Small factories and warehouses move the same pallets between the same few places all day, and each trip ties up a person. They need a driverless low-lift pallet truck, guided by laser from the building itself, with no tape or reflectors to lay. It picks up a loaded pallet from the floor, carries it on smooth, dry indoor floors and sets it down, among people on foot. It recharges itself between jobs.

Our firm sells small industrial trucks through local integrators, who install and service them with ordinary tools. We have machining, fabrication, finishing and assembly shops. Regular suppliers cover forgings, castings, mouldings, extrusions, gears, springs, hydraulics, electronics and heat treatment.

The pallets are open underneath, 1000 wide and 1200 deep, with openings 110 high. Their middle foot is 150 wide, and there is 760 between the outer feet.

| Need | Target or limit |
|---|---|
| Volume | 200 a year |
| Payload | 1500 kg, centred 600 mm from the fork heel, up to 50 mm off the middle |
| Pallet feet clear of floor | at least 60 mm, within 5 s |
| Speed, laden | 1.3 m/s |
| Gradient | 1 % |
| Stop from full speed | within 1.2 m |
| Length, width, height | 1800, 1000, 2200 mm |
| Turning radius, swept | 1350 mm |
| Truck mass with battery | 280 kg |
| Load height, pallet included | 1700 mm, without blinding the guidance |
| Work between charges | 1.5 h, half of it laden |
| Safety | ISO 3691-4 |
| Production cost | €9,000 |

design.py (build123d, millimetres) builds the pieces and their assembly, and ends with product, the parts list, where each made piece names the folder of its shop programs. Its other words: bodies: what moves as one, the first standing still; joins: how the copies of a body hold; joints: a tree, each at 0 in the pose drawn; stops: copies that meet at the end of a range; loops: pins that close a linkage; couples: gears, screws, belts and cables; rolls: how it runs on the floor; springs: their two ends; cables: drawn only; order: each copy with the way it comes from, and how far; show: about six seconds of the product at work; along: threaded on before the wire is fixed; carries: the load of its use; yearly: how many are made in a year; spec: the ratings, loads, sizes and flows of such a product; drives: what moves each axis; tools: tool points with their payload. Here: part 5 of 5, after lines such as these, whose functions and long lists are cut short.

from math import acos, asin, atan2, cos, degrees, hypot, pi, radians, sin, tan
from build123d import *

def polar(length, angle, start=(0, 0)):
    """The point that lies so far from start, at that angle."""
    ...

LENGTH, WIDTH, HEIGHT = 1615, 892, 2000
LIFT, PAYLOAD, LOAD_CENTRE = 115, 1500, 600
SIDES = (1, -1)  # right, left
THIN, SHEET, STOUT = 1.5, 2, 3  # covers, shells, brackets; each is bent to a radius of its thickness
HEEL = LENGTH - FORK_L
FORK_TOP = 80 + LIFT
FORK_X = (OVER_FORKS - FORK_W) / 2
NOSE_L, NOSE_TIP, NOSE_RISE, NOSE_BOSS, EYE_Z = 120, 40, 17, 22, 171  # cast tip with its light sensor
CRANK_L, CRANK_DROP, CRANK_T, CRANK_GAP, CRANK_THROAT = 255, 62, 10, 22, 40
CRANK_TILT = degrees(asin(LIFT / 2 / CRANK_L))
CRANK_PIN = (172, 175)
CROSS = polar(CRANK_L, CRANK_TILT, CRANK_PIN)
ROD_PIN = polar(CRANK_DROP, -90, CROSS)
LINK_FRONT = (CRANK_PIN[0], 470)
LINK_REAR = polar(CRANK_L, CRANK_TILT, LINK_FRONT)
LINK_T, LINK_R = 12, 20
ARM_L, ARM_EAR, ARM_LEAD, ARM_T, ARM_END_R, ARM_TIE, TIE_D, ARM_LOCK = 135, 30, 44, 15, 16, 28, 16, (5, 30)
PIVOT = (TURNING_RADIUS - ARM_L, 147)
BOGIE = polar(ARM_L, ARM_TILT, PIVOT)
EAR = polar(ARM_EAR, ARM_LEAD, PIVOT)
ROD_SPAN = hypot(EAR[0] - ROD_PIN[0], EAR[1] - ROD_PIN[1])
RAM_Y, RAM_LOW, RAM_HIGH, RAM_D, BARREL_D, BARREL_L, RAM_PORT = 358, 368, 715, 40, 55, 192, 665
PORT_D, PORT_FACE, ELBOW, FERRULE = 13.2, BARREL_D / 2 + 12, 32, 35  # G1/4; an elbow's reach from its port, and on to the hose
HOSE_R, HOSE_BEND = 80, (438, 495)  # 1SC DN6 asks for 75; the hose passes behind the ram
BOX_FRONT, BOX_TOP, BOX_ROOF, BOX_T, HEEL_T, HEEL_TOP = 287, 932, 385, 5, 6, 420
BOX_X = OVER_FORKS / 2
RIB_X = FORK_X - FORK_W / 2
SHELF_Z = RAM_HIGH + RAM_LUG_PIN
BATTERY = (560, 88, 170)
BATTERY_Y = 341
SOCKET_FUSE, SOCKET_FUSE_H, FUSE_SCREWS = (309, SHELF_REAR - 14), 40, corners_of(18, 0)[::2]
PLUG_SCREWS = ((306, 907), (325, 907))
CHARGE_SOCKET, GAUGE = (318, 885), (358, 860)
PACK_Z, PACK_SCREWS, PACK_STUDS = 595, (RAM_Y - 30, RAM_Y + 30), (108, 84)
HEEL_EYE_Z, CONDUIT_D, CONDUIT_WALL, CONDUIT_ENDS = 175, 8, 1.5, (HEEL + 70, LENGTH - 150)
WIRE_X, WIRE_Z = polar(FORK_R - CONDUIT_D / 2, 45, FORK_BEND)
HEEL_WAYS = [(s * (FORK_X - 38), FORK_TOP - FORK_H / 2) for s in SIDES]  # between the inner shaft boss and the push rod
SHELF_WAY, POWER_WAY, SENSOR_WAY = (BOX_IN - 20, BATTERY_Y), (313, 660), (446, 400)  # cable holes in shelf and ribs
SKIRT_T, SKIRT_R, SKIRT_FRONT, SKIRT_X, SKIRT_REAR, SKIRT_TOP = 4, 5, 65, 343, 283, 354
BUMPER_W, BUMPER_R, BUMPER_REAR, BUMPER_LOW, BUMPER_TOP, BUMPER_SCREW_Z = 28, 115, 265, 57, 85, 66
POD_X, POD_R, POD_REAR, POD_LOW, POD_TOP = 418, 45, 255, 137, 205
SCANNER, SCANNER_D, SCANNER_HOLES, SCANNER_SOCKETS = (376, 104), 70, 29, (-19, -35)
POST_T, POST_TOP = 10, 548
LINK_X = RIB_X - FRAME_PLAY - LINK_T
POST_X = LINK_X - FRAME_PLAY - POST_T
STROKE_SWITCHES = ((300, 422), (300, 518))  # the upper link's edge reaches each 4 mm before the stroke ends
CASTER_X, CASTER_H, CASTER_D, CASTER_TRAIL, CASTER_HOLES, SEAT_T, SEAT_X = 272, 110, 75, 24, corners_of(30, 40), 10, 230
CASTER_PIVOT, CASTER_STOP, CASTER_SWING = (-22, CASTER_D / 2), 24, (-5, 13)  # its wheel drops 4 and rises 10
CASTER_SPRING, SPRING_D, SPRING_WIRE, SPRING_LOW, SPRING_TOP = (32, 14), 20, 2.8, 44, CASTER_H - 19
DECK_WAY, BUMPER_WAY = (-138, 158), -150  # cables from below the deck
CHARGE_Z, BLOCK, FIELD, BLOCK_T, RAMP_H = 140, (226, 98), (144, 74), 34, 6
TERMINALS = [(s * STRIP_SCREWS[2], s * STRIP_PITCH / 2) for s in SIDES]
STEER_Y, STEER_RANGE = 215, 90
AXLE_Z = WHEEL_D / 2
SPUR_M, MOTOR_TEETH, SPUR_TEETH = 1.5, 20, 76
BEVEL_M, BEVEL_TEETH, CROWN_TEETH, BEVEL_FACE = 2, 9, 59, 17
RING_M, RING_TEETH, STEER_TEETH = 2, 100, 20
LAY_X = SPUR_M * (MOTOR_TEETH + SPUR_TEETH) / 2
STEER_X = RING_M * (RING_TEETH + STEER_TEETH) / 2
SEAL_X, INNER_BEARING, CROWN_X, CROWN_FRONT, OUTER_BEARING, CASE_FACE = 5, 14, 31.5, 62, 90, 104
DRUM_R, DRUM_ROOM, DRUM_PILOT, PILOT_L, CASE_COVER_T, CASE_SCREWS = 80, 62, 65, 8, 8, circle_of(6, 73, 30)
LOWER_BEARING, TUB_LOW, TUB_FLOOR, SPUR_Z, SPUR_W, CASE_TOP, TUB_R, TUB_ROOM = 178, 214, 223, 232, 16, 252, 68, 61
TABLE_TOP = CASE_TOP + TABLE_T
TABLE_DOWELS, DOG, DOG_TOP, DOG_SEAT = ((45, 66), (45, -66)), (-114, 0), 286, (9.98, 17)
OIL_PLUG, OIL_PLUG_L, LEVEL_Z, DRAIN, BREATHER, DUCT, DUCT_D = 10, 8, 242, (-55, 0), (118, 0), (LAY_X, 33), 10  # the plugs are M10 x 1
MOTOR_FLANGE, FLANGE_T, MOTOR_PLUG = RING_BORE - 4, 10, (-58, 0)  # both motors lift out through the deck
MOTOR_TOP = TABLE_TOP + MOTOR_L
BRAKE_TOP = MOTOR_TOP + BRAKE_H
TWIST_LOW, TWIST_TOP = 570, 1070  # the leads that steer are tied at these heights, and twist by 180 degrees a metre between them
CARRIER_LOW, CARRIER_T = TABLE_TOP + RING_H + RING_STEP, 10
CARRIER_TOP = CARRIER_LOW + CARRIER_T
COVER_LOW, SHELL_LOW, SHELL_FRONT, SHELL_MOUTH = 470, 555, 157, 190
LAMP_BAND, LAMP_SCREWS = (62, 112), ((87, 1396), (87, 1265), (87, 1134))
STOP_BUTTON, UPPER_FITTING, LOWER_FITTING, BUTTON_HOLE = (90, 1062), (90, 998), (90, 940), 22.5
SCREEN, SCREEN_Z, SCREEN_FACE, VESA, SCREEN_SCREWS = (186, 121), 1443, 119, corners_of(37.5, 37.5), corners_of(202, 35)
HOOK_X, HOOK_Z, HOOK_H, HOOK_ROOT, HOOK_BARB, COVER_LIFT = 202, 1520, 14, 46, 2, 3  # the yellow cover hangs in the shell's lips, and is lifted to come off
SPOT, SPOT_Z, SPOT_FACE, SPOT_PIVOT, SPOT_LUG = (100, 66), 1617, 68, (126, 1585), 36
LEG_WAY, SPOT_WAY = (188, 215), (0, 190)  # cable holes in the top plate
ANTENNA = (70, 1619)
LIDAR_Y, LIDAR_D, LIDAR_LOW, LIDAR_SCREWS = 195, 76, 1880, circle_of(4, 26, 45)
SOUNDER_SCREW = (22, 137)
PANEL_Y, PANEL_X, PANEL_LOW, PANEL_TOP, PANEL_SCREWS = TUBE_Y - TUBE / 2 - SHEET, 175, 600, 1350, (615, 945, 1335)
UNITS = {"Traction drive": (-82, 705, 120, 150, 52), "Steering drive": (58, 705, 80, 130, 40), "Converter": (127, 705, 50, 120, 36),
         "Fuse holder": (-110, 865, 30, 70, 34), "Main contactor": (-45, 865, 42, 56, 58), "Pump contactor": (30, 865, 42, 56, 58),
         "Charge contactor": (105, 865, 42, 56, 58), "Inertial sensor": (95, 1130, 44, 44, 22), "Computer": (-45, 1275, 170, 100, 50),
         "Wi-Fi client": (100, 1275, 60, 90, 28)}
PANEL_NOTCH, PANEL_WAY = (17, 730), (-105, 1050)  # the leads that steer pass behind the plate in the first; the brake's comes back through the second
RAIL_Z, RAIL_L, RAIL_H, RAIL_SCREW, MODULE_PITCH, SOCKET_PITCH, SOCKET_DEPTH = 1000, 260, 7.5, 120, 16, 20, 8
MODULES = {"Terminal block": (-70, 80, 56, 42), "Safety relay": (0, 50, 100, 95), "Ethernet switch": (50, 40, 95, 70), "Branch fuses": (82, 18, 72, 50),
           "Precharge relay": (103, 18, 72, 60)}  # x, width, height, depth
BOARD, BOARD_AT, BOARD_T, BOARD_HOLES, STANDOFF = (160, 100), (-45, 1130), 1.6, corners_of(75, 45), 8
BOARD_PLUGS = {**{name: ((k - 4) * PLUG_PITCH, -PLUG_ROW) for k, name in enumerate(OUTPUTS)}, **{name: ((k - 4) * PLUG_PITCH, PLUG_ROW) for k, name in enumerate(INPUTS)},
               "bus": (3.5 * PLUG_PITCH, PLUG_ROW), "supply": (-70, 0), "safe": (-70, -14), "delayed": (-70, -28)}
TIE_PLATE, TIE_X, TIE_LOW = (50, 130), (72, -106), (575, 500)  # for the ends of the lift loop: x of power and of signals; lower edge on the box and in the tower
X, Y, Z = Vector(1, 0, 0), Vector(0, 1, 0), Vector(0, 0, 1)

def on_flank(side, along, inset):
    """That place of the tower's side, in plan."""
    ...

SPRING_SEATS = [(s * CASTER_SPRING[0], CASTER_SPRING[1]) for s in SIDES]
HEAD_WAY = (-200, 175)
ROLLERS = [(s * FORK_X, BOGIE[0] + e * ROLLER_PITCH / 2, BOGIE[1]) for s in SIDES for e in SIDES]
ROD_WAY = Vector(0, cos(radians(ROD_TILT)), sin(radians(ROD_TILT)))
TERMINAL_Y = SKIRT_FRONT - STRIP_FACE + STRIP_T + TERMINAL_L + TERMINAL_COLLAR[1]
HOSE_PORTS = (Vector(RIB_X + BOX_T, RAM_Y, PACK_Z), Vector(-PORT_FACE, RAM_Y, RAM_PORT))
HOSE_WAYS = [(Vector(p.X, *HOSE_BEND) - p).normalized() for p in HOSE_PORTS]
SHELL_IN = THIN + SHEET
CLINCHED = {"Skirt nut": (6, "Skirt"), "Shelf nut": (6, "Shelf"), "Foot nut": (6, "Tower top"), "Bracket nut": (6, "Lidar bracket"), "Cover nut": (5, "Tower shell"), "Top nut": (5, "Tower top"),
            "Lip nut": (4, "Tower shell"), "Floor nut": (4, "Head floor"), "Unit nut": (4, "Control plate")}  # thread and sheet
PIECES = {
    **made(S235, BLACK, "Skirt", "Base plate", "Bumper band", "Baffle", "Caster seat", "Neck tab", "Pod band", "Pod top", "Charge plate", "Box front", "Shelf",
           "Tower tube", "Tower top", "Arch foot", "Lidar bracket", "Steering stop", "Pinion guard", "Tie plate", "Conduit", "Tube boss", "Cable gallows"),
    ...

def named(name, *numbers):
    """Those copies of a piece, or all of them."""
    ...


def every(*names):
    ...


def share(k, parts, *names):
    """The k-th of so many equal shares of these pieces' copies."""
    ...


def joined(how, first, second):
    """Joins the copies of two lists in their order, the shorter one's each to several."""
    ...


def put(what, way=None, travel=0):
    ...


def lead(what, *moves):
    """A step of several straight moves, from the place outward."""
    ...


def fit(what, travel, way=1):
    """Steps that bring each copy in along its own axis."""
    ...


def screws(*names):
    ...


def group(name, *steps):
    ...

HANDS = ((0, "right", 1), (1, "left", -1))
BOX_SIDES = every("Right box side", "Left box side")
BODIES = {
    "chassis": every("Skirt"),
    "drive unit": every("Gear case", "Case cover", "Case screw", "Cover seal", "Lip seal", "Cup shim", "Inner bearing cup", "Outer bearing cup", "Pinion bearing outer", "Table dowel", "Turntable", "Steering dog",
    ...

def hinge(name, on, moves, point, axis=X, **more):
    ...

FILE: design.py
JOINTS = [
    hinge("steering", "chassis", "drive unit", (0, STEER_Y, TABLE_TOP), Z, range=[-STEER_RANGE, STEER_RANGE]),
    hinge("traction", "drive unit", "drive wheel", (0, STEER_Y, AXLE_Z)),
    {"name": "lift", "type": "slide", "on": "ram plunger", "moves": "ram barrel", "at": [0, RAM_Y, RAM_HIGH - BARREL_L], "axis": [0, 0, 1], "range": [-LIFT, 0]},
    hinge("pinion shaft", "drive unit", "pinion shaft", (LAY_X, STEER_Y, SPUR_Z), Z),
    hinge("traction rotor", "drive unit", "traction rotor", (0, STEER_Y, TABLE_TOP), Z),
    hinge("steering pinion", "chassis", "steering pinion", (STEER_X, STEER_Y, CARRIER_TOP), Z),
    hinge("ram foot", "chassis", "ram plunger", (0, RAM_Y, RAM_LOW)),
    hinge("crank", "chassis", "cranks", (FORK_X, *CRANK_PIN)),
    hinge("cross shaft", "cranks", "forks", (FORK_X, *CROSS)),
    *[joint for k, hand, s in HANDS for joint in (
        hinge(f"{hand} link", "chassis", f"{hand} link", (s * (LINK_X + LINK_T / 2), *LINK_FRONT)),
        hinge(f"{hand} rod", "cranks", f"{hand} rod", (s * FORK_X, *ROD_PIN)),
        hinge(f"{hand} roller arm", "forks", f"{hand} arm", (s * FORK_X, *PIVOT)),
        hinge(f"{hand} bogie", f"{hand} arm", f"{hand} bogie", (s * FORK_X, *BOGIE), range=[-62, 6], holds_by="load"),  # the floor keeps it level
        *[hinge(f"roller {n + 1}", f"{hand} bogie", f"roller {n + 1}", ROLLERS[n]) for n in (2 * k, 2 * k + 1)],
        hinge(f"{hand} caster", "chassis", f"{hand} caster", (s * CASTER_X, STEER_Y, CASTER_H - 15), Z),
        hinge(f"{hand} caster arm", f"{hand} caster", f"{hand} caster arm", (s * CASTER_X, STEER_Y + CASTER_PIVOT[0], CASTER_PIVOT[1]), range=list(CASTER_SWING)),
        hinge(f"{hand} caster wheel", f"{hand} caster arm", f"{hand} caster wheel", (s * CASTER_X, STEER_Y + CASTER_TRAIL, CASTER_D / 2)))],
]
LOOPS = [{"between": ["ram barrel", "forks"], "at": [0, RAM_Y, RAM_HIGH], "axis": [1, 0, 0]},
         *[{"between": [f"{hand} link", "forks"], "at": [s * (LINK_X + LINK_T / 2), *LINK_REAR], "axis": [1, 0, 0]} for _, hand, s in HANDS],
         *[{"between": [f"{hand} rod", f"{hand} arm"], "at": [s * FORK_X, *EAR], "axis": [1, 0, 0]} for _, hand, s in HANDS]]

# All welds are MIG fillets; those of the thin arch, the cover hooks and the conduits are TIG
WELDS = [("Bumper band", "Base plate"), ("Skirt", "Base plate"), ("Baffle", "Base plate"), ("Deck", "Skirt"), ("Caster seat", "Skirt"), ("Crank lug", "Caster seat"), ("Crank lug", "Deck"),
         (every("Lug boss", "Floating boss"), "Crank lug"), ("Link post", "Deck"), ("Lower web", "Deck"), ("Neck tab", "Deck"), (named("Ram lug", 1, 2), named("Lower web", 1)), (named("Ram lug", 1, 2), named("Lower web", 2)),
         *[(named("Lower web", n), "Link post") for n in (1, 2)], ("Pod top", "Pod band"), ("Carrier boss", "Carrier"), ("Steering stop", "Carrier"),
         ("Fork nose", "Fork"), ("Doubler", "Fork"), ("Fork", "Heel plate"), (BOX_SIDES, "Heel plate"), ("Rib", "Heel plate"), ("Link pad", "Rib"), ("Shelf", "Rib"), ("Shelf", BOX_SIDES),
         (named("Shaft boss", 1, 4), BOX_SIDES), (named("Shaft boss", 2, 3), "Rib"), ("Shaft boss", "Heel plate"),
         *[(named("Upper web", n), "Rib") for n in (1, 2)], *[(named("Ram lug", 3, 4), named("Upper web", n)) for n in (1, 2)],
         ("Box front", BOX_SIDES), ("Crank plate", "Crank hub"), ("Arm cheek", "Arm tie"), ("Cover hook", "Front cover"),
         ("Tower tube", "Tower shell"), ("Tower top", "Tower shell"), ("Roof", "Arch"), ("Head floor", "Arch"), ("Arch foot", "Arch"),
         ("Deck brace", "Deck"), ("Deck brace", "Crank lug"), ("Deck brace", "Skirt"), ("Crank lug", "Skirt"), ("Upper web", "Shelf"), ("Pinion guard", "Carrier"), ("Conduit", "Fork"),
         ("Tube boss", "Tower tube"), (named("Tie plate", 1, 2), named("Upper web", 1)), (named("Tie plate", 3, 4), "Tower shell")]
PRESSES = [("Lug bush", "Lug boss"), ("Floating bush", "Floating boss"), ("Shaft bush", "Shaft boss"), ("Link bush", "Upper link"), ("Lock pin", "Bogie pin"), ("Lock pin", named("Arm cheek", 1, 4)),
           (named("Ring dowel", 1, 2), "Toothed ring"), (named("Ring dowel", 3, 4), "Inner ring"),
           ("Pivot bush", "Arm cheek"), ("Ear bush", "Arm cheek"), ("Bogie bush", "Bogie plate"), ("Cross pin", "Crank hub"), ("Cross pin", "Cross shaft"), ("Lip seal", "Gear case"), ("Inner bearing cup", "Gear case"),
           ("Outer bearing cup", "Case cover"), (named("Pinion bearing outer", 2), "Turntable"), ("Pinion bearing inner", "Bevel pinion"), ("Table dowel", "Gear case"), ("Steering dog", "Turntable"),
           (every("Inner bearing cone", "Outer bearing cone"), "Wheel shaft"), ("Roller bearing outer", "Roller core"), ("Standoff", "Control plate"),
           *[(name, sheet) for name, (_, sheet) in CLINCHED.items()],
           ("Rivet nut", "Tower tube")]  # a hand tool upsets them behind the wall
SNAPS = [("Pin clip", every("Crank pin", "Link pin")), ("Rod clip", "Rod pin"), ("Axle clip", "Roller axle"), ("Pivot clip", "Pivot pin"), ("Plate grommet", "Control plate"),
         ("Deck grommet", "Deck"), ("Skirt grommet", "Skirt"), ("Small grommet", every("Bumper band", "Tower top")), ("Leg grommet", "Tower top"), ("Head grommet", "Head floor"),
         ("Shelf grommet", "Shelf"), ("Rib grommet", named("Rib", 1)), ("Sensor grommet", "Rib"), ("Heel grommet", "Heel plate")]
JOINS = [*[j for pair_ in WELDS for j in joined("weld", *pair_)], *[j for pair_ in PRESSES for j in joined("press", *pair_)], *[j for pair_ in SNAPS for j in joined("snap", *pair_)],
         *joined("overmould", "Drive tyre", "Wheel hub"), *joined("overmould", "Roller tyre", "Roller core"), *joined("clamp", every(*MODULES), "Rail")]


def roller_steps(k):
    bearings = [[f"Roller bearing {part}-{2 * k + e}" for part in ("inner", "outer")] for e in (1, 2)]
    return group(f"roller {k + 1}", put(share(k, 4, "Roller core")), put(share(k, 4, "Roller tyre"), X, 65),
                 put(bearings[0], X, 20), put(bearings[1], -X, 20), put(share(k, 4, "Roller axle"), X, 90), *fit(share(k, 4, "Roller shim"), 20))


def running_gear_steps(k, hand):
    """A push rod with its roller arm and bogie."""
    def own(*names):
        return share(k, 2, *names)
    return [group(f"{hand} rod end", put(own("Rod end")), put(own("Rod nut"), ROD_WAY, 40)),
            group(f"{hand} arm", put(own("Arm tie")), put(own("Arm cheek")[:1], X, 20), put(own("Arm cheek")[1:], -X, 20), *fit(own("Pivot bush", "Ear bush"), 20)),
            roller_steps(2 * k), roller_steps(2 * k + 1),
            group(f"{hand} bogie", put(own("Bogie plate")[1:]), put([f"@roller {2 * k + 1}"], X, 30), put([f"@roller {2 * k + 2}"], X, 30), put(own("Bogie plate")[:1], X, 30), *fit(own("Axle clip"), 15),
                  *fit(own("Bogie bush"), 15)),
            group(f"{hand} running gear", put([f"@{hand} arm"]), put(own("Push rod"), Z, 60), *fit(own("Ear pin"), 120), put([f"@{hand} rod end"], -ROD_WAY, 30),
                  put([f"@{hand} bogie"], -Z, 120), *fit(own("Bogie pin"), 120), *fit(own("Lock pin"), 40))]


ORDER = [
    *[group(sheet.lower(), put(sheet), *fit([copy for name in CLINCHED if CLINCHED[name][1] == sheet for copy in named(name)], 10)) for sheet in ("Skirt", "Shelf", "Tower top", "Head floor")],
    group("base", put("Base plate"), put("Baffle", Z, 20), put("Bumper band", -Z, 40)),
    group("chassis", put("Deck"), put(named("Lower web", 1), Z, 70), put(named("Ram lug", 1, 2), Z, 70), put(named("Lower web", 2), Y, 30), put("Link post", Z, 80), put("Neck tab", Z, 30),
          put("Crank lug", -Z, 40), put("Lug boss", X, 30), put("Floating boss", -X, 30), put("Caster seat", -Z, 30), put("Deck brace", Y, 20), put(["@skirt"], -Y, 260),
          put(["@base"], -Z, 70)),
    put(["@chassis"]), *fit(every("Lug bush", "Floating bush"), 25, -1), *fit("Stroke switch", 45), *fit(named("Sensor nut", 4, 5), 45), *fit("Deck grommet", 20), *fit(named("Small grommet", 1), 20),
    put("Bumper", -Y, 280), *screws("Bumper screw"),
    *[put(share(k, 2, "Caster plate", "Caster fork", "Caster arm", "Caster spring", "Caster wheel"), -Z, 115) for k in (0, 1)], *screws("Caster screw"),
    # drive and steering unit
    group("carrier", put("Carrier"), put("Carrier boss", Z, 20), put(every("Steering stop", "Pinion guard"), -Z, 30), *fit("Limit switch", 20), *screws("Limit screw")),
    group("slewing ring", put(every("Toothed ring", "Inner ring")), put(named("Ring dowel", 1, 2), -Z, 30), put(named("Ring dowel", 3, 4), Z, 30)),
    group("steering motor", put(every("Steering motor", "Steering output")), *fit("Pinion key", 10), put("Steering pinion", -Z, 35), *fit(named("Pinion washer", 2), 15),
          *fit(named("Pinion screw", 2), 25)),
    group("turntable", put("Turntable"), put("Steering dog", Z, 30), *fit("Breather", 15)),
    group("traction motor", put(every("Traction stator", "Traction rotor")), *fit("Motor key", 10), put("Motor pinion", -Z, 25), *fit(named("Pinion washer", 1), 10), *fit(named("Pinion screw", 1), 25)),
    group("pinion shaft", put("Bevel pinion"), put(share(0, 2, "Pinion bearing inner", "Pinion bearing outer"), Z, 95), put("Pinion spacer", Z, 80), *fit("Spur key", 10), put("Spur wheel", Z, 40),
          put(share(1, 2, "Pinion bearing inner", "Pinion bearing outer"), Z, 20)),
    group("case cover", put("Case cover"), put("Cup shim", -X, 20), put("Outer bearing cup", -X, 20), {"put": named("Cover seal"), "in_place": "opened"}),
    group("wheel", put("Wheel hub"), put("Drive tyre", -X, 75)),
    group("drive unit", put("Gear case"), put("Table dowel", Z, 20), put("Lip seal", X, 105), put("Inner bearing cup", X, 95), put("Wheel shaft", -X, 110), put("Inner bearing cone", X, 95), put("Crown shim", X, 80),
          lead(named("Crown key"), 4.2 * Z, 75 * X), put("Crown wheel", X, 80), put("Axle spacer", X, 50), put("Outer bearing cone", X, 20), put("Axle washer", X, 10),
          *screws("Axle screw"), put(["@pinion shaft"], Z, 110), put(["@case cover"], X, 30), *screws("Case screw"), put(["@turntable"], Z, 40), *screws("Table screw"),
          *fit("Oil plug", 15), put(["@slewing ring"], Z, 30), *screws("Outer ring screw"), put(["@carrier"], Z, 40), *screws("Inner ring screw"),
          put(["@steering motor"], Z, 50), *screws("Steering screw"), put(["@wheel"], -X, 80), *screws("Wheel screw")),
    put(["@drive unit"], -Z, 470), *fit("Carrier washer", 10), *screws("Carrier screw"),
    put(["@traction motor"], Z, 120), *screws("Motor screw"), put(every("Brake", "Brake disc"), Z, 60), *screws("Brake screw"), put(every("Encoder", "Encoder disc"), Z, 20),
    *screws("Encoder screw"), *fit("Hub screw", 30), put("Cable gallows", Z, 30), *screws("Gallows screw"),
    # fork frame
    *[group(f"{hand} fork", put(share(k, 2, "Fork")), put(share(k, 2, "Conduit"), -Z, 60), put(share(k, 2, "Doubler"), -Z, 60), put(share(k, 2, "Fork nose"), Y, 20)) for k, hand, _ in HANDS],
    *[group(f"{hand} rib", put(share(k, 2, "Rib")), put(share(k, 2, "Link pad"), s * X, 20), put(named("Shaft boss", 2 + k), s * X, 30)) for k, hand, s in HANDS],
    *[group(f"{hand} box side", put(BOX_SIDES[k:k + 1]), put(named("Shaft boss", 1 + 3 * k), -s * X, 30)) for k, hand, s in HANDS],
    group("ram head", put(named("Upper web", 1)), put(named("Tie plate", 1, 2), -Z, 20), put(named("Ram lug", 3, 4), Y, 20), put(named("Upper web", 2), Y, 20)),
    *[group(f"{hand} crank", put(share(k, 2, "Crank hub")), put(share(k, 2, "Crank plate")[:1], X, 50), put(share(k, 2, "Crank plate")[1:], -X, 50)) for k, hand, _ in HANDS],
    *[step for k, hand, _ in HANDS for step in running_gear_steps(k, hand)],
    group("fork frame", put("Heel plate"), put(["@right fork"], Y, 20), put(["@left fork"], Y, 20), put(["@right rib"], -Y, 20), put(["@left rib"], -Y, 20), put(["@ram head"], Z, 70),
          put(["@shelf"], Z, 20), put(["@right box side"], X, 30), put(["@left box side"], -X, 30), put("Box front", -Y, 110),
          *fit(every("Shelf grommet", "Rib grommet", "Sensor grommet", "Heel grommet"), 20), *fit("Shaft bush", 25), put(["@right crank"], -Z, 150), put(["@left crank"], -Z, 150), put("Cross shaft", X, 690), put("Cross pin", -Z, 110),
          *[put([f"@{hand} running gear"], -Z, 90) for _, hand, _ in HANDS], *fit("Pivot pin", 155), *fit("Pivot clip", 10), *fit("Rod pin", 110), *fit("Rod clip", 10),
          *fit("Pallet sensor", 50, -1), *fit(named("Sensor nut", 1, 2, 3), 45), put("Power pack", Y, 160), *screws("Pack screw"), *fit(named("Hose end", 1), 20),
          put("Battery", Y, 180), *screws("Battery screw"),
          put("Battery plug", Y, 180), *screws("Plug screw"), *fit("Charge socket", 30), *fit("Battery switch", 30), *fit("Socket nut", 22), put("Socket fuse", Y, 40), *screws("Fuse screw")),
    put(every("Ram barrel", "Ram plunger"), Z, 60), lead(named("Crank pin", 3), 70 * X, 260 * Z), lead(named("Pin clip", 3), -30 * X, 260 * Z),
    {**put(["@fork frame"], Y, 320), "aside": {"Ram barrel-1": [0, 0, -60]}},  # with the ram drawn in
    *fit(named("Crank pin", 1, 2), 105), *[lead(named("Pin clip", k + 1), -22 * s * X, -220 * Z) for k, _, s in HANDS],
    lead(named("Crank pin", 4), 55 * X, -70 * Z, 200 * Y), lead(named("Pin clip", 4), -30 * X, -70 * Z, 200 * Y), *fit(named("Hose end", 2), 20),
    *[group(f"{hand} link", put(share(k, 2, "Upper link")), *fit(share(k, 2, "Link bush"), 20)) for k, hand, _ in HANDS],
    *[put([f"@{hand} link"], -Y, 320) for _, hand, _ in HANDS], *fit(named("Link pin", 1, 3), 35), *[lead(named("Link pin", 2 * k + 2), -40 * s * X, 100 * Y) for k, _, s in HANDS],
    *fit("Link shim", 10), *fit(named("Pin clip", 5, 6, 7, 8), 10),
    put("Box cover", Y, 100), *screws("Box cover screw"),
    # corner housings and charging contacts
    *fit("Skirt grommet", 20),
    *[group(f"{hand} housing", put(share(k, 2, "Pod band")), put(share(k, 2, "Pod top"), Z, 10), put(named(f"{hand.title()} scanner"), -Z, 70), *fit(share(k, 2, "Scanner screw"), 20),
            *fit(share(k, 2, "Scanner lug screw"), 20)) for k, hand, _ in HANDS],
    *[put([f"@{hand} housing"], Vector(s, -1, 0).normalized(), 100) for _, hand, s in HANDS], *screws("Pod screw"),
    group("charging contacts", put("Charge block"), *fit("Contact strip", 10), *screws("Strip screw"), *fit("Terminal post", 45), *screws("Terminal screw"),
          *fit("Charge plate", 25, -1), *screws("Block screw"), *fit("Cable lug", 10), *fit("Lug washer", 10), *screws("Lug screw")),
    put(["@charging contacts"], -Y, 70), *screws("Charge plate screw"),
    # tower and arch
    *[group(f"{hand} tube", put(share(k, 2, "Tower tube")), *fit(share(k, 2, "Tube boss"), 35)) for k, hand, _ in HANDS],
    group("tower", put("Tower shell"), *fit(every("Cover nut", "Lip nut"), 10), *[put([f"@{hand} tube"], -Y, 150) for _, hand, _ in HANDS], put(named("Tie plate", 3, 4), -Y, 20),
          put(["@tower top"], Z, 20), *fit("Rivet nut", 15), *fit(named("Leg grommet") + named("Small grommet", 2), 20), *fit("Light bar", 15, -1), put(named("Diffuser", 1), X, 15),
          put(named("Diffuser", 2), -X, 15), *screws("Lamp screw"), *fit(every("Stop button", "Key switch", "Start button", "Service socket"), 50), *fit("Panel nut", 45)),
    put(["@tower"], Z, 230), put("Tower shim", -Y, 40), *screws("Tower bolt"),
    group("control plate", put("Control plate"), *fit("Unit nut", 10), *fit("Standoff", 10, -1), *fit("Plate grommet", 10), *fit(every(*UNITS), 10), *screws("Unit screw"), *fit("Rail", 10), *screws("Rail screw"),
          put(every(*MODULES), X, 250), *fit("IO board", 10), *screws("Board screw")),
    put(["@control plate"], -Y, 150), *screws("Plate screw"),
    group("screen", put(every("Screen bezel", "Screen glass")), put("Screen bracket", Y, 10), *screws("Screen screw")), put(["@screen"], -Y, 60), *screws("Bracket screw"),
    put("Spot bracket", Z, 10), *screws("Spot screw"), put(every("Spotlight", "Spot lens"), Z, 40), *screws("Spot bolt"), *fit("Spot nut", 20),
    group("lidar bracket", put("Lidar bracket"), *fit("Bracket nut", 10), put("Sounder", -Z, 55), *screws("Sounder screw")),
    group("arch", put("Arch"), put(["@head floor"], Y, 180), put("Arch foot", -Z, 20), put("Roof", Z, 130), *fit("Head grommet", 20), put(["@lidar bracket"], Y, 170), *screws("Front hat screw", "Rear hat screw"),
          *fit("Hat nut", 30), put(every("Lidar", "Lidar cap"), Z, 80), *fit("Lidar screw", 65), *fit("Wi-Fi antenna", 20), *fit("Stub antenna", 20), *fit("Antenna nut", 15)),
    put(["@arch"], Z, 100), *screws("Foot screw"), put("Head back", Y, 30), *screws("Back screw"),
    lead(named("Neck"), 50 * Z, -230 * Y), *fit("Neck screw", 150),
    group("front cover", put("Front cover"), put("Cover hook", Y, 20)), lead(["@front cover"], (HOOK_BARB + COVER_LIFT) / 2 * Z, -180 * Y), *screws("Cover screw"),
]


def wire(d, finish, *stations, radius=None):
    """A cable laid through corner points, each rounded to that radius, or to four diameters, where there is room. A body's name says what holds the points after it."""
    body, corners = "chassis", []
    for station in stations:
        if isinstance(station, str):
            body = station
        elif not corners or (Vector(station) - corners[-1][1]).length > 1:
            corners.append((body, Vector(station)))
    legs = [b - a for (_, a), (_, b) in zip(corners, corners[1:])]
    runs = [0, *[(radius or 4 * d) * tan(radians(a.get_angle(b)) / 2) for a, b in zip(legs, legs[1:])], 0]
    room = [min(1, (leg.length - 1) / (a + b or 1)) for leg, a, b in zip(legs, runs, runs[1:])]
    runs = [0, *[run * min(a, b) for run, a, b in zip(runs[1:], room, room[1:])], 0]
    through = [[corners[k + end][0], [round(v, 1) for v in corners[k + end][1] + leg.normalized() * runs[k + end] * (1 - 2 * end)], [round(v, 3) for v in leg.normalized()]]
               for k, leg in enumerate(legs) for end in (0, 1)]
    return {"d": d, "finish": finish, "through": [point for k, point in enumerate(through) if not k or point[1] != through[k - 1][1]]}


def port(name, column=0, row=0):
    """A socket, stud or plug on the control plate, counted from the middle of its unit."""
    if name in BOARD_PLUGS:
        return Vector(BOARD_AT[0] + BOARD_PLUGS[name][0], PANEL_Y + SHEET - STANDOFF - BOARD_T, BOARD_AT[1] + BOARD_PLUGS[name][1])
    if name in MODULES:
        return Vector(MODULES[name][0] + column * MODULE_PITCH, PANEL_Y - RAIL_H + 4 - MODULES[name][3] + SOCKET_DEPTH, RAIL_Z + row * MODULE_PITCH)
    x, z, _, height, depth = UNITS[name]
    if "contactor" in name:
        return Vector(x + column * 11 + row * 7, PANEL_Y - depth + 10 * abs(row), z + row * 12)
    if "Fuse" in name:
        return Vector(x, PANEL_Y - depth, z + row * 25)
    return Vector(x + column * SOCKET_PITCH, PANEL_Y - depth + SOCKET_DEPTH, z - height / 4)


def into(end, x, y):
    """From an upright run at x, y across to a socket."""
    front = Vector(end.X, min(y, end.Y - 24), end.Z)
    if x * end.X < 0 and abs(end.X) > 2 * MODULE_PITCH and end.Z > RAIL_Z - 50:  # under the safety relay
        return [(x, y, DUCT_Z), (end.X, y, DUCT_Z), front, end]
    return [(x, y, end.Z), front, end] if abs(x - end.X) > 45 else [(x, y, end.Z - 110), front - 60 * Z, front, end]


def jumper(d, finish, start, end, y):
    """From socket to socket, in the plane y in front of the units."""
    square = min(abs(start.X - end.X), abs(start.Z - end.Z)) > 7 * d
    return wire(d, finish, start, (start.X, y, start.Z), *[(start.X, y, end.Z)] * square, (end.X, y, end.Z), end)


def from_below(k, end):
    """Up through the k-th place in the deck's hole."""
    x, y = polar(12.5 * (k > 0), 45 * k, DECK_WAY)
    return [(x, y, CARRIER_LOW - 8), "chassis", *into(end, x, y)]


def lift_loop(x, y, end):
    """The loop that hangs between the tie plates of box and tower, and its way up to a socket."""
    return [(x, LOOP_REAR, LOOP_TOP - 50), "chassis", (x, LOOP_REAR, LOOP_LOW), (x, LOOP_FRONT, LOOP_LOW), (x, LOOP_FRONT, SHELL_LOW + 20), (x, y, SHELL_LOW + 20), *into(end, x, y)]


def through_rib(k, end):
    """From the power pack's bay through the k-th place in the rib's hole."""
    y, z = polar(9, 60 * k, POWER_WAY)
    x = LOOP_X + 8 * k
    return [(RIB_X + 55, 305, z), (RIB_X + 20, y, z), (x, y, z), *lift_loop(x, 150 + 2 * k, end)]


def from_heel(k, end):
    """Up the heel plate and forward to the loop."""
    x = TIE_X[1] + 6 * (1 - k)
    return [(x, SENSOR_WAY[0], SENSOR_WAY[1]), (x, SENSOR_WAY[0], LOOP_TOP), (x, LOOP_REAR, LOOP_TOP), *lift_loop(x, 174 + 3 * k, end)]


def from_side(side, point, inset, end, y):
    """From a fitting in the tower's side."""
    start, behind = [Vector(*on_flank(side, point[0], deep), point[1]) for deep in (inset, inset + 24)]
    return [start, behind, (behind.X, y + 10, point[1]), (end.X, min(y, end.Y - 24), end.Z), end]


def down_leg(side, k, x, y, end):
    """Through the tower's top plate and down to a socket."""
    way = polar(5, 120 * k, (side * LEG_WAY[0], LEG_WAY[1]))
    return [(*way, ANTENNA[1]), (*way, SCREEN_Z), (x, y, PANEL_TOP), (x, y, end.Z), (end.X, min(y, end.Y - 24), end.Z), end]


def from_motor(angle, radius, z):
    """From the side of the brake or the encoder, and up to the gallows."""
    start, out = [polar(r, angle, (0, STEER_Y)) for r in (radius, radius + 18)]
    return ["drive unit", (*start, z), (*out, z), (*out, TWIST_LOW - 35)]


def steering_loop(x, y, over):
    """Up the steering axis and on behind the control plate, free to twist from the tie on the gallows to the tie on the plate; then so far over that tie."""
    return [(x, STEER_Y + y, TWIST_LOW - 30), "chassis", (x, STEER_Y + y, PANEL_LOW + 10), (1.25 * x, BEHIND_PLATE, PANEL_LOW + 65), (1.25 * x, BEHIND_PLATE, TWIST_TOP + over)]


def under_plate(end, over, y):
    """Down again behind the control plate, and under it to a socket."""
    low = PANEL_LOW - 48
    return [(end.X, BEHIND_PLATE, TWIST_TOP + over), (end.X, BEHIND_PLATE, low), (end.X, y, low), (end.X, y, end.Z), end]


def from_scanner(side, k):
    """From a scanner's k-th socket through the skirt and the crank lug's window; the right one's go on along the skirt's front."""
    z, x, y = POD_TOP - STOUT + SCANNER_SOCKETS[k], side * (310 + 8 * k), 135 + 8 * k
    return [(side * SCANNER[0], SCANNER[1] + 29, z), (side * SCANNER[0], CRANK_PIN[0], z), (x, CRANK_PIN[0], z), (x, y, 275), (side * 215, y, 275),
            *[(140, SKIRT_RUN + 2, 308 + 8 * k), (-110, SKIRT_RUN + 2, 308 + 8 * k)] * (side > 0)]


RED, DARK, GREY, BLUE, ORANGE = "red rubber", "black rubber", "grey rubber", "blue rubber", "orange rubber"
LOOP_X, LOOP_FRONT, LOOP_REAR, LOOP_LOW, LOOP_TOP, DUCT_Z, BEHIND_PLATE = TIE_X[0] - 20, 269, 323, 455, 640, 925, PANEL_Y + 12
PLUS, MINUS, LOW = 1, 0, -1  # the rows of the terminal block: 48 V, 0 V, 24 V
BATTERY_END, SKIRT_RUN, PACK_X = BATTERY[0] / 2, SKIRT_FRONT + 13, RIB_X + BOX_T
MOTOR_LEAD = Vector(MOTOR_PLUG[0], STEER_Y + MOTOR_PLUG[1], MOTOR_TOP - 8)
FUSE_TOP = SHELF_Z + STOUT + SOCKET_FUSE_H
HOSE_ENDS = [p - X * ELBOW + way * (FERRULE - 15) for p, way in zip(HOSE_PORTS, HOSE_WAYS)]
PLUG_X = [x for x, _ in PLUG_SCREWS]
LIDAR_AT = Vector(0, LIDAR_Y, LIDAR_LOW)

# Rails
#   48 V, 63 A: battery (23 Ah, own 80 A fuse) > plug > fuse > main contactor > terminal block > traction drive (35 A), pump contactor > pump (22 A); 10 mm2
#     Before the main contactor closes, the precharge relay fills the drives through 10 ohm from the 6 A branch fuse
#   48 V, 16 A: terminal block > branch fuse > steering drive (8 A); 2.5 mm2. All returns go to the terminal block's 0 V row, and the frame carries no current
#   48 V, 46 A charge: contact strips > brass posts > charge contactor > fuse; 10 mm2
#   48 V, 10 A charge: socket on the box > socket fuse (15 A; its diode keeps the pins dead) > battery; 1.5 mm2
#   24 V, 8 A (6 A drawn): fuse > 6 A branch fuse > key switch > converter > terminal block > computer, Ethernet switch, safety relay, IO board
#     The computer's leads feed screen and inertial sensor, the switch's feed lidar and Wi-Fi client, the safety relay's feed the scanners
#   24 V from two outputs of the safety relay, 2 A each, which the IO board reads back: "safe" for the lowering valve and the pump's coil, "delayed" for the brake and the main coil
# Drivers and inputs
#   traction motor (3 x 6 mm2) and its encoder: traction drive, over the steering loop of torsion cable. Brake: IO board, over the same loop. Steering motor and its encoder: steering drive
#   pump: pump contactor, over the lift loop. Lowering valve, contactor coils, spotlight, sounder, light bars: outputs of the IO board
#   limit, stroke and pallet sensors: inputs of the IO board. Stop buttons, bumper, reset button, the mirror contacts of the main and pump contactors: safety relay
#   scanners: their stop signals go to the safety relay, their ranges over Ethernet to the computer, which slows down in the warning field
#     The relay picks the scanners' fields by the speed and steering angle that the drives' leads bring it; the computer may ask for the short docking field, which holds up to 0.3 m/s
# Stops are of category 1 (IEC 60204-1): "safe" drops at once and the traction drive ramps down at 1 m/s2, in 0.85 m from 1.3 m/s. That takes 30 Nm empty (70 would still leave
#   the truck level) and 185 Nm laden. At a standstill, after 1.5 s, or as soon as the speed lags behind the ramp, the relay takes the torque off both drives and drops "delayed". Forks first, the truck creeps at 0.3 m/s
# On the IO board each supply, each coil and the bus has a plug that no other lead shares
CABLES = [
    # battery, fuse, contactors and drives
    *[wire(7, finish, "forks", (BATTERY_END, y, 842), (x, y, 842), (x, BOX_FRONT + 18, 842)) for finish, x, y in zip((RED, DARK), PLUG_X, (345, 372))],
    *[wire(7, finish, "forks", (x, BOX_FRONT + 10, 835), (x, BOX_FRONT + 10, 815), (SHELF_WAY[0] + e, BATTERY_Y, 770), (SHELF_WAY[0] + e, BATTERY_Y, 715), (SHELF_WAY[0] + e, 303, 665),
           *through_rib(k, end)) for k, finish, x, e, end in ((2, RED, PLUG_X[0], -5, port("Fuse holder", row=-1)), (3, DARK, PLUG_X[1], 5, port("Terminal block", -2, MINUS)))],
    wire(4, BLUE, "forks", (BATTERY_END, 349, 790), (SHELF_WAY[0], 349, 790), (SHELF_WAY[0], 349, 690), (SHELF_WAY[0], 308, 652), *through_rib(4, port("Computer", 3))),
    wire(5, DARK, "forks", (BOX_X - 22, *GAUGE), (BATTERY_END, *GAUGE)),
    wire(7, DARK, "forks", (BOX_X - 22, *CHARGE_SOCKET), (292, *CHARGE_SOCKET), (SOCKET_FUSE[0] - 5, SOCKET_FUSE[1], CHARGE_SOCKET[1]), (SOCKET_FUSE[0] - 5, SOCKET_FUSE[1], FUSE_TOP)),
    wire(7, DARK, "forks", (SOCKET_FUSE[0] + 5, SOCKET_FUSE[1], FUSE_TOP), (SOCKET_FUSE[0] + 5, SOCKET_FUSE[1], 822), (SOCKET_FUSE[0] + 5, 352, 822), (BATTERY_END, 352, 822)),
    *[wire(7, finish, "forks", (PACK_X + 55, RAM_Y + 48, PACK_Z + z), (PACK_X + 104, RAM_Y + 48, PACK_Z + z), (PACK_X + 104, 305, 670 - 6 * k), *through_rib(1 - k, end))
      for k, finish, z, end in zip((0, 1), (RED, DARK), PACK_STUDS, (port("Pump contactor", 1), port("Terminal block", 2, MINUS)))],
    wire(4, GREY, "forks", (PACK_X + 82, RAM_Y + 62, PACK_Z + 16), (PACK_X + 82, RAM_Y + 62, 645), (PACK_X + 108, RAM_Y + 30, 645), (PACK_X + 108, 303, 645), *through_rib(5, port("valve"))),
    wire(12, DARK, "forks", HOSE_ENDS[0], *[(p.X, *HOSE_BEND) for p in HOSE_ENDS], "ram barrel", HOSE_ENDS[1], radius=HOSE_R),
    jumper(7, RED, port("Fuse holder", row=1), port("Main contactor", -1), 158), jumper(7, RED, port("Main contactor", 1), port("Terminal block", 1, PLUS), 158),
    jumper(7, RED, port("Fuse holder", row=1), port("Charge contactor", -1), 140), jumper(7, RED, port("Terminal block", 2, PLUS), port("Pump contactor", -1), 150),
    *[jumper(7, finish, port("Terminal block", k - 1, row), port("Traction drive", 2 * k - 1), 166) for k, finish, row in ((0, RED, PLUS), (1, DARK, MINUS))],
    jumper(5, RED, port("Terminal block", 0, PLUS), port("Branch fuses", row=-0.5), 126), jumper(5, RED, port("Branch fuses", row=-1.5), port("Steering drive", -1), 148),
    jumper(5, DARK, port("Terminal block", 1, MINUS), port("Steering drive", -1), 154), jumper(5, RED, port("Fuse holder", row=1), port("Branch fuses", row=1.5), 126),
    jumper(5, DARK, port("Terminal block", 2, LOW), port("Converter", -0.5), 140),
    jumper(4, RED, port("Branch fuses", row=0.5), port("Precharge relay", row=-1.5), 160), jumper(4, RED, port("Precharge relay", row=1.5), port("Terminal block", 0, PLUS), 122),
    *[wire(7, finish, (x + s * 20, TERMINAL_Y + 3.5, CHARGE_Z + z), (x + s * 57, TERMINAL_Y + 3.5, CHARGE_Z + z), (x + s * 57, SKIRT_RUN, 245 + 45 * s),
           *[(-100, SKIRT_RUN, 290), (*DECK_WAY, 255)] * (s > 0), *from_below(k, end))
      for (k, _, s), finish, (x, z), end in zip(HANDS, (RED, DARK), TERMINALS, (port("Charge contactor", 1), port("Terminal block", -1, MINUS)))],
    # drive and steering unit
    wire(13, ORANGE, "drive unit", MOTOR_LEAD, (MOTOR_LEAD.X, MOTOR_LEAD.Y, TWIST_LOW - 70), *steering_loop(0, 0, 60), *under_plate(port("Traction drive"), 60, 145)),
    wire(5, "green rubber", *from_motor(300, 24, BRAKE_TOP + 12), *steering_loop(-8, -8, 40), *under_plate(port("Traction drive", 2), 40, 176)),
    wire(5, GREY, *from_motor(330, 45, BRAKE_TOP - 12), *steering_loop(8, -8, 80), (PANEL_WAY[0], BEHIND_PLATE, TWIST_TOP + 80), (PANEL_WAY[0], LOOP_FRONT, PANEL_WAY[1]),
         (PANEL_WAY[0], 200, PANEL_WAY[1]), port("brake") - 36 * Y, port("brake")),
    *[wire(d, finish, (STEER_X + x, STEER_Y, CARRIER_TOP + 193), (STEER_X + x, STEER_Y, 560), (end.X, 180, 625), (end.X, 180, end.Z), end)
      for d, finish, x, end in ((6, ORANGE, 11, port("Steering drive", 1)), (5, "green rubber", -11, port("Steering drive")))],
    *[wire(4, GREY, (-36, STEER_Y + s * DOG[0], CARRIER_LOW - 7), (-135, STEER_Y + s * DOG[0], CARRIER_LOW - 7), *from_below(k, port(name)))
      for k, s, name in ((6, 1, "front limit"), (2, -1, "rear limit"))],
    # sensors
    *[wire(4, GREY, (42 - POST_X - POST_T, y, z), (-118, y, z), (-118, y, z - 50 * k), (-118, 180, z - 50 * k), (-125 - 6 * k, 180, 600), *into(port(name), -125 - 6 * k, 180))
      for k, ((y, z), name) in enumerate(zip(STROKE_SWITCHES, ("low stroke", "high stroke")))],
    *[wire(4, GREY, "forks", (s * FORK_X, LENGTH - 45, EYE_Z), (s * FORK_X, LENGTH - 70, EYE_Z), (s * (FORK_X - WIRE_X), LENGTH - 135, WIRE_Z), (s * (FORK_X - WIRE_X), HEEL + 60, WIRE_Z),
           (x, HEEL + 20, z), (x, HEEL - 18, z), (x, HEEL - 10, CROSS[1]), (x, *SENSOR_WAY), *from_heel(k, port(f"{hand} tip"))) for (k, hand, s), (x, z) in zip(HANDS, HEEL_WAYS)],
    wire(4, GREY, "forks", (0, HEEL - 42, HEEL_EYE_Z), (0, HEEL - 70, HEEL_EYE_Z), (-50, HEEL - 70, HEEL_EYE_Z), (-50, SENSOR_WAY[0], HEEL_EYE_Z), *from_heel(2, port("heel"))),
    *[wire(5, "yellow rubber", *from_scanner(s, 0), *from_below(7 - 3 * k, port("Safety relay", -k, -1))) for k, _, s in HANDS],
    *[wire(5, BLUE, *from_scanner(s, 1), *from_below(8 - 3 * k, port("Ethernet switch", s / 2))) for k, _, s in HANDS],
    wire(4, DARK, (BUMPER_WAY, BUMPER_W - 3, BUMPER_SCREW_Z), (BUMPER_WAY, 110, BUMPER_SCREW_Z), (BUMPER_WAY, 110, 200), (BUMPER_WAY, 165, 250), *from_below(3, port("Safety relay", -1))),
    # tower
    *[wire(5, "yellow rubber", *from_side(s, STOP_BUTTON, THIN + 42, port("Safety relay", s, 2), 140)) for s in SIDES],
    wire(4, GREY, *from_side(1, LOWER_FITTING, THIN + 36, port("Safety relay", 1, 1), 130)),
    *[wire(4, RED, *from_side(1, UPPER_FITTING, THIN + 42, end, y)) for end, y in ((port("Converter", 0.5), 170), (port("Branch fuses", row=0.5), 150))],
    *[wire(5, BLUE, *from_side(-1, p, THIN + 26, port("Computer", column), 165)) for p, column in ((UPPER_FITTING, -3), (LOWER_FITTING, -2))],
    *[wire(4, GREY, *from_side(s, (LAMP_SCREWS[2][0], 1160), SHELL_IN + 10, port(f"{hand} lamp"), 185)) for _, hand, s in HANDS],
    wire(6, DARK, (0, SHELL_FRONT - SHEET, SCREEN_Z), (0, 185, SCREEN_Z), (0, 170, PANEL_TOP), (port("Computer", 2).X, 170, port("Computer").Z), port("Computer", 2)),
    wire(4, GREY, (0, SPOT_FACE + 72, SPOT_Z), (*SPOT_WAY, SPOT_Z), (*SPOT_WAY, 1500), (port("spotlight").X, 175, 1400), (port("spotlight").X, 175, port("spotlight").Z), port("spotlight")),
    *[wire(3, DARK, (*on_flank(s, ANTENNA[0], 11), ANTENNA[1]), *down_leg(s, 0, 100 + 45 * s, 185, port("Wi-Fi client", s / 2))) for s in SIDES],
    wire(6, BLUE, LIDAR_AT + (6 - LIDAR_D / 2, 0, 20), LIDAR_AT + (-110, 0, 20), (*polar(4, 270, HEAD_WAY), 1848), (*polar(4, 270, HEAD_WAY), 1700), *down_leg(-1, 2, 125, 160, port("Ethernet switch", 0.5, 2))),
    wire(4, GREY, (0, SOUNDER_SCREW[1] + 11, 1850), (0, 250, 1850), (-140, 250, 1850), (*polar(4, 90, HEAD_WAY), 1845), (*polar(4, 90, HEAD_WAY), 1700), *down_leg(-1, 1, -60, 180, port("sounder"))),
    # control plate
    *[jumper(4, GREY, port(name), port(f"{name.split()[0].title()} contactor", row=-1), 174) for name in ("main coil", "pump coil")],
    wire(4, GREY, port("charge coil"), (port("charge coil").X, 174, port("charge coil").Z), *into(port("Charge contactor", row=-1), port("charge coil").X, 174)),
    jumper(5, DARK, port("Terminal block", -2, LOW), port("supply"), 178), *[jumper(4, "yellow rubber", port(name), port("Safety relay", k, 1), 132 + 5 * k) for k, name in ((-1, "delayed"), (0, "safe"))],
    jumper(4, DARK, port("Terminal block", 1, LOW), port("Safety relay", -1, -2), 130), jumper(4, DARK, port("Terminal block", 2, LOW), port("Ethernet switch", 0.5, -2), 136),
    jumper(5, DARK, port("Terminal block", -1, LOW), port("Computer", -1), 172), jumper(4, BLUE, port("bus"), port("Computer", 1), 182),
    jumper(4, BLUE, port("Computer", 3), port("Inertial sensor"), 178), jumper(4, BLUE, port("Ethernet switch", -0.5, 2), port("Computer", 0), 154),
    jumper(4, BLUE, port("Ethernet switch", 0.5, 1), port("Wi-Fi client", -0.5), 148), jumper(4, BLUE, port("Computer", -3), port("Traction drive", -2), 176),
    jumper(4, BLUE, port("Traction drive", -2), port("Steering drive", -1), 180), jumper(4, BLUE, port("Safety relay", 0, 2), port("Ethernet switch", -0.5, 1), 134),
    jumper(5, "yellow rubber", port("Safety relay", 0, -2), port("Traction drive", -2), 130), jumper(5, "yellow rubber", port("Safety relay", 1, -2), port("Steering drive", -1), 130),
    jumper(4, "yellow rubber", port("Safety relay"), port("Main contactor", row=1), 124), jumper(4, "yellow rubber", port("Safety relay", 1, -1), port("Pump contactor", row=1), 136),
    jumper(4, GREY, port("Safety relay", 1), port("Precharge relay", row=-0.5), 130),
]

def arm_swing(down):
    """How far a roller arm has turned when the forks have come down by this share of the lift."""
    turn = degrees(asin((0.5 - down) * LIFT / CRANK_L)) - CRANK_TILT
    cross = polar(CRANK_L, CRANK_TILT + turn, CRANK_PIN)
    rod = polar(CRANK_DROP, turn - 90, cross)
    dy, dz = [r - (p + c - c0) for r, p, c, c0 in zip(rod, PIVOT, cross, CROSS)]
    span = hypot(dy, dz)
    return degrees(atan2(dz, dy) % (2 * pi) - acos((ARM_EAR ** 2 + span ** 2 - ROD_SPAN ** 2) / (2 * ARM_EAR * span))) - ARM_LEAD


def lifting(down):
    return {"move": {"lift": -LIFT * down, **{f"{hand} bogie": round(-arm_swing(down), 2) for _, hand, _ in HANDS}}, "seconds": 0.2, "steady": True}


product = {
    "name": "Laser SLAM pallet truck, 1500 kg",
    "yearly": 200,
    "pieces": PIECES,
    "bodies": BODIES,
    "joins": JOINS,
    "joints": JOINTS,
    "loops": LOOPS,
    "stops": [{"joint": f"{hand} caster arm", "at": end, "between": share(k, 2, "Caster arm", "Caster fork")} for k, hand, _ in HANDS for end in CASTER_SWING],
    "couples": [{"follows": "pinion shaft", "drive": "traction", "ratio": CROWN_TEETH / BEVEL_TEETH, "between": ["Bevel pinion-1", "Crown wheel-1"]},
                {"follows": "traction rotor", "drive": "pinion shaft", "ratio": -SPUR_TEETH / MOTOR_TEETH, "between": ["Motor pinion-1", "Spur wheel-1"]},
                {"follows": "steering pinion", "drive": "steering", "ratio": -RING_TEETH / STEER_TEETH, "between": ["Steering pinion-1", "Toothed ring-1"]}],
    "springs": [{"copy": copy, "from": [f"{hand} caster arm", [s * CASTER_X + x, STEER_Y + y, SPRING_LOW]], "to": [f"{hand} caster", [s * CASTER_X + x, STEER_Y + y, SPRING_TOP]]}
                for k, hand, s in HANDS for copy, (x, y) in zip(share(k, 2, "Caster spring"), SPRING_SEATS)],
    # Traction: 3.8 Nm x 24.9 x 0.9; 1.3 m/s on 210 mm. Steering: 0.64 Nm x 250 x 0.75 at 3000 rpm; its drive limits the peak
    # Lift: 800 W x 0.85 at 2.7 l/min give 15 MPa on 40 mm, and the relief opens at 17; the rated load with friction takes 14.7
    "drives": [{"joint": "traction", "by": ["Traction stator-1", "Traction rotor-1"], "rated": 85, "peak": 210, "speed": 710, "brake": True},
               {"joint": "steering", "by": ["Steering motor-1", "Steering output-1"], "rated": 120, "peak": 240, "speed": 72, "brake": False},
               {"joint": "lift", "by": ["Ram plunger-1", "Ram barrel-1"], "rated": 18800, "peak": 21300, "speed": 36, "brake": True}],
    "tools": [{"on": "Fork-1", "at": [0, HEEL + LOAD_CENTRE, FORK_TOP], "payload_kg": PAYLOAD}],
    "rolls": {"along": [0, -1, 0], "driven_by": "traction",  # it drives in any direction that the wheel is steered to
              "wheels": [["traction", "Drive tyre-1"], *[[f"roller {n}", f"Roller tyre-{n}"] for n in (1, 2, 3, 4)], *[[f"{hand} caster wheel", f"Caster wheel-{k + 1}"] for k, hand, _ in HANDS]]},
    "carries": [{"on": ["Fork-1", "Fork-2"], "newtons": round(PAYLOAD * 9.81)}],
    "cables": CABLES,
    "order": ORDER,
    "show": [*[lifting(k / 6) for k in range(1, 7)], {"move": {"traction": -330}, "seconds": 1.2}, *[lifting(k / 6) for k in range(5, -1, -1)],
             {"light": True, "move": {"traction": 0}, "seconds": 1.2},
             {"move": {"steering": 80}, "seconds": 0.7}, {"move": {"steering": -80}, "seconds": 1}, {"move": {"steering": 0}, "seconds": 0.5}],
    "spec": {"size": [WIDTH, LENGTH, HEIGHT], "grams": 240000, "volts": 48, "watts": 2400,
             "flows": [{"of": "oil", "bar": 0.3, "in": [LAY_X + TUB_ROOM - 1, STEER_Y, LEVEL_Z], "out": [CASE_FACE - PILOT_L / 2, STEER_Y, AXLE_Z + DRAIN[0]]}],  # from the filler down the duct to the drain
             "loads": [{"in": "Case cover-1", "bar": 0.3}]},  # the air over the oil as it warms, should the breather clog
}
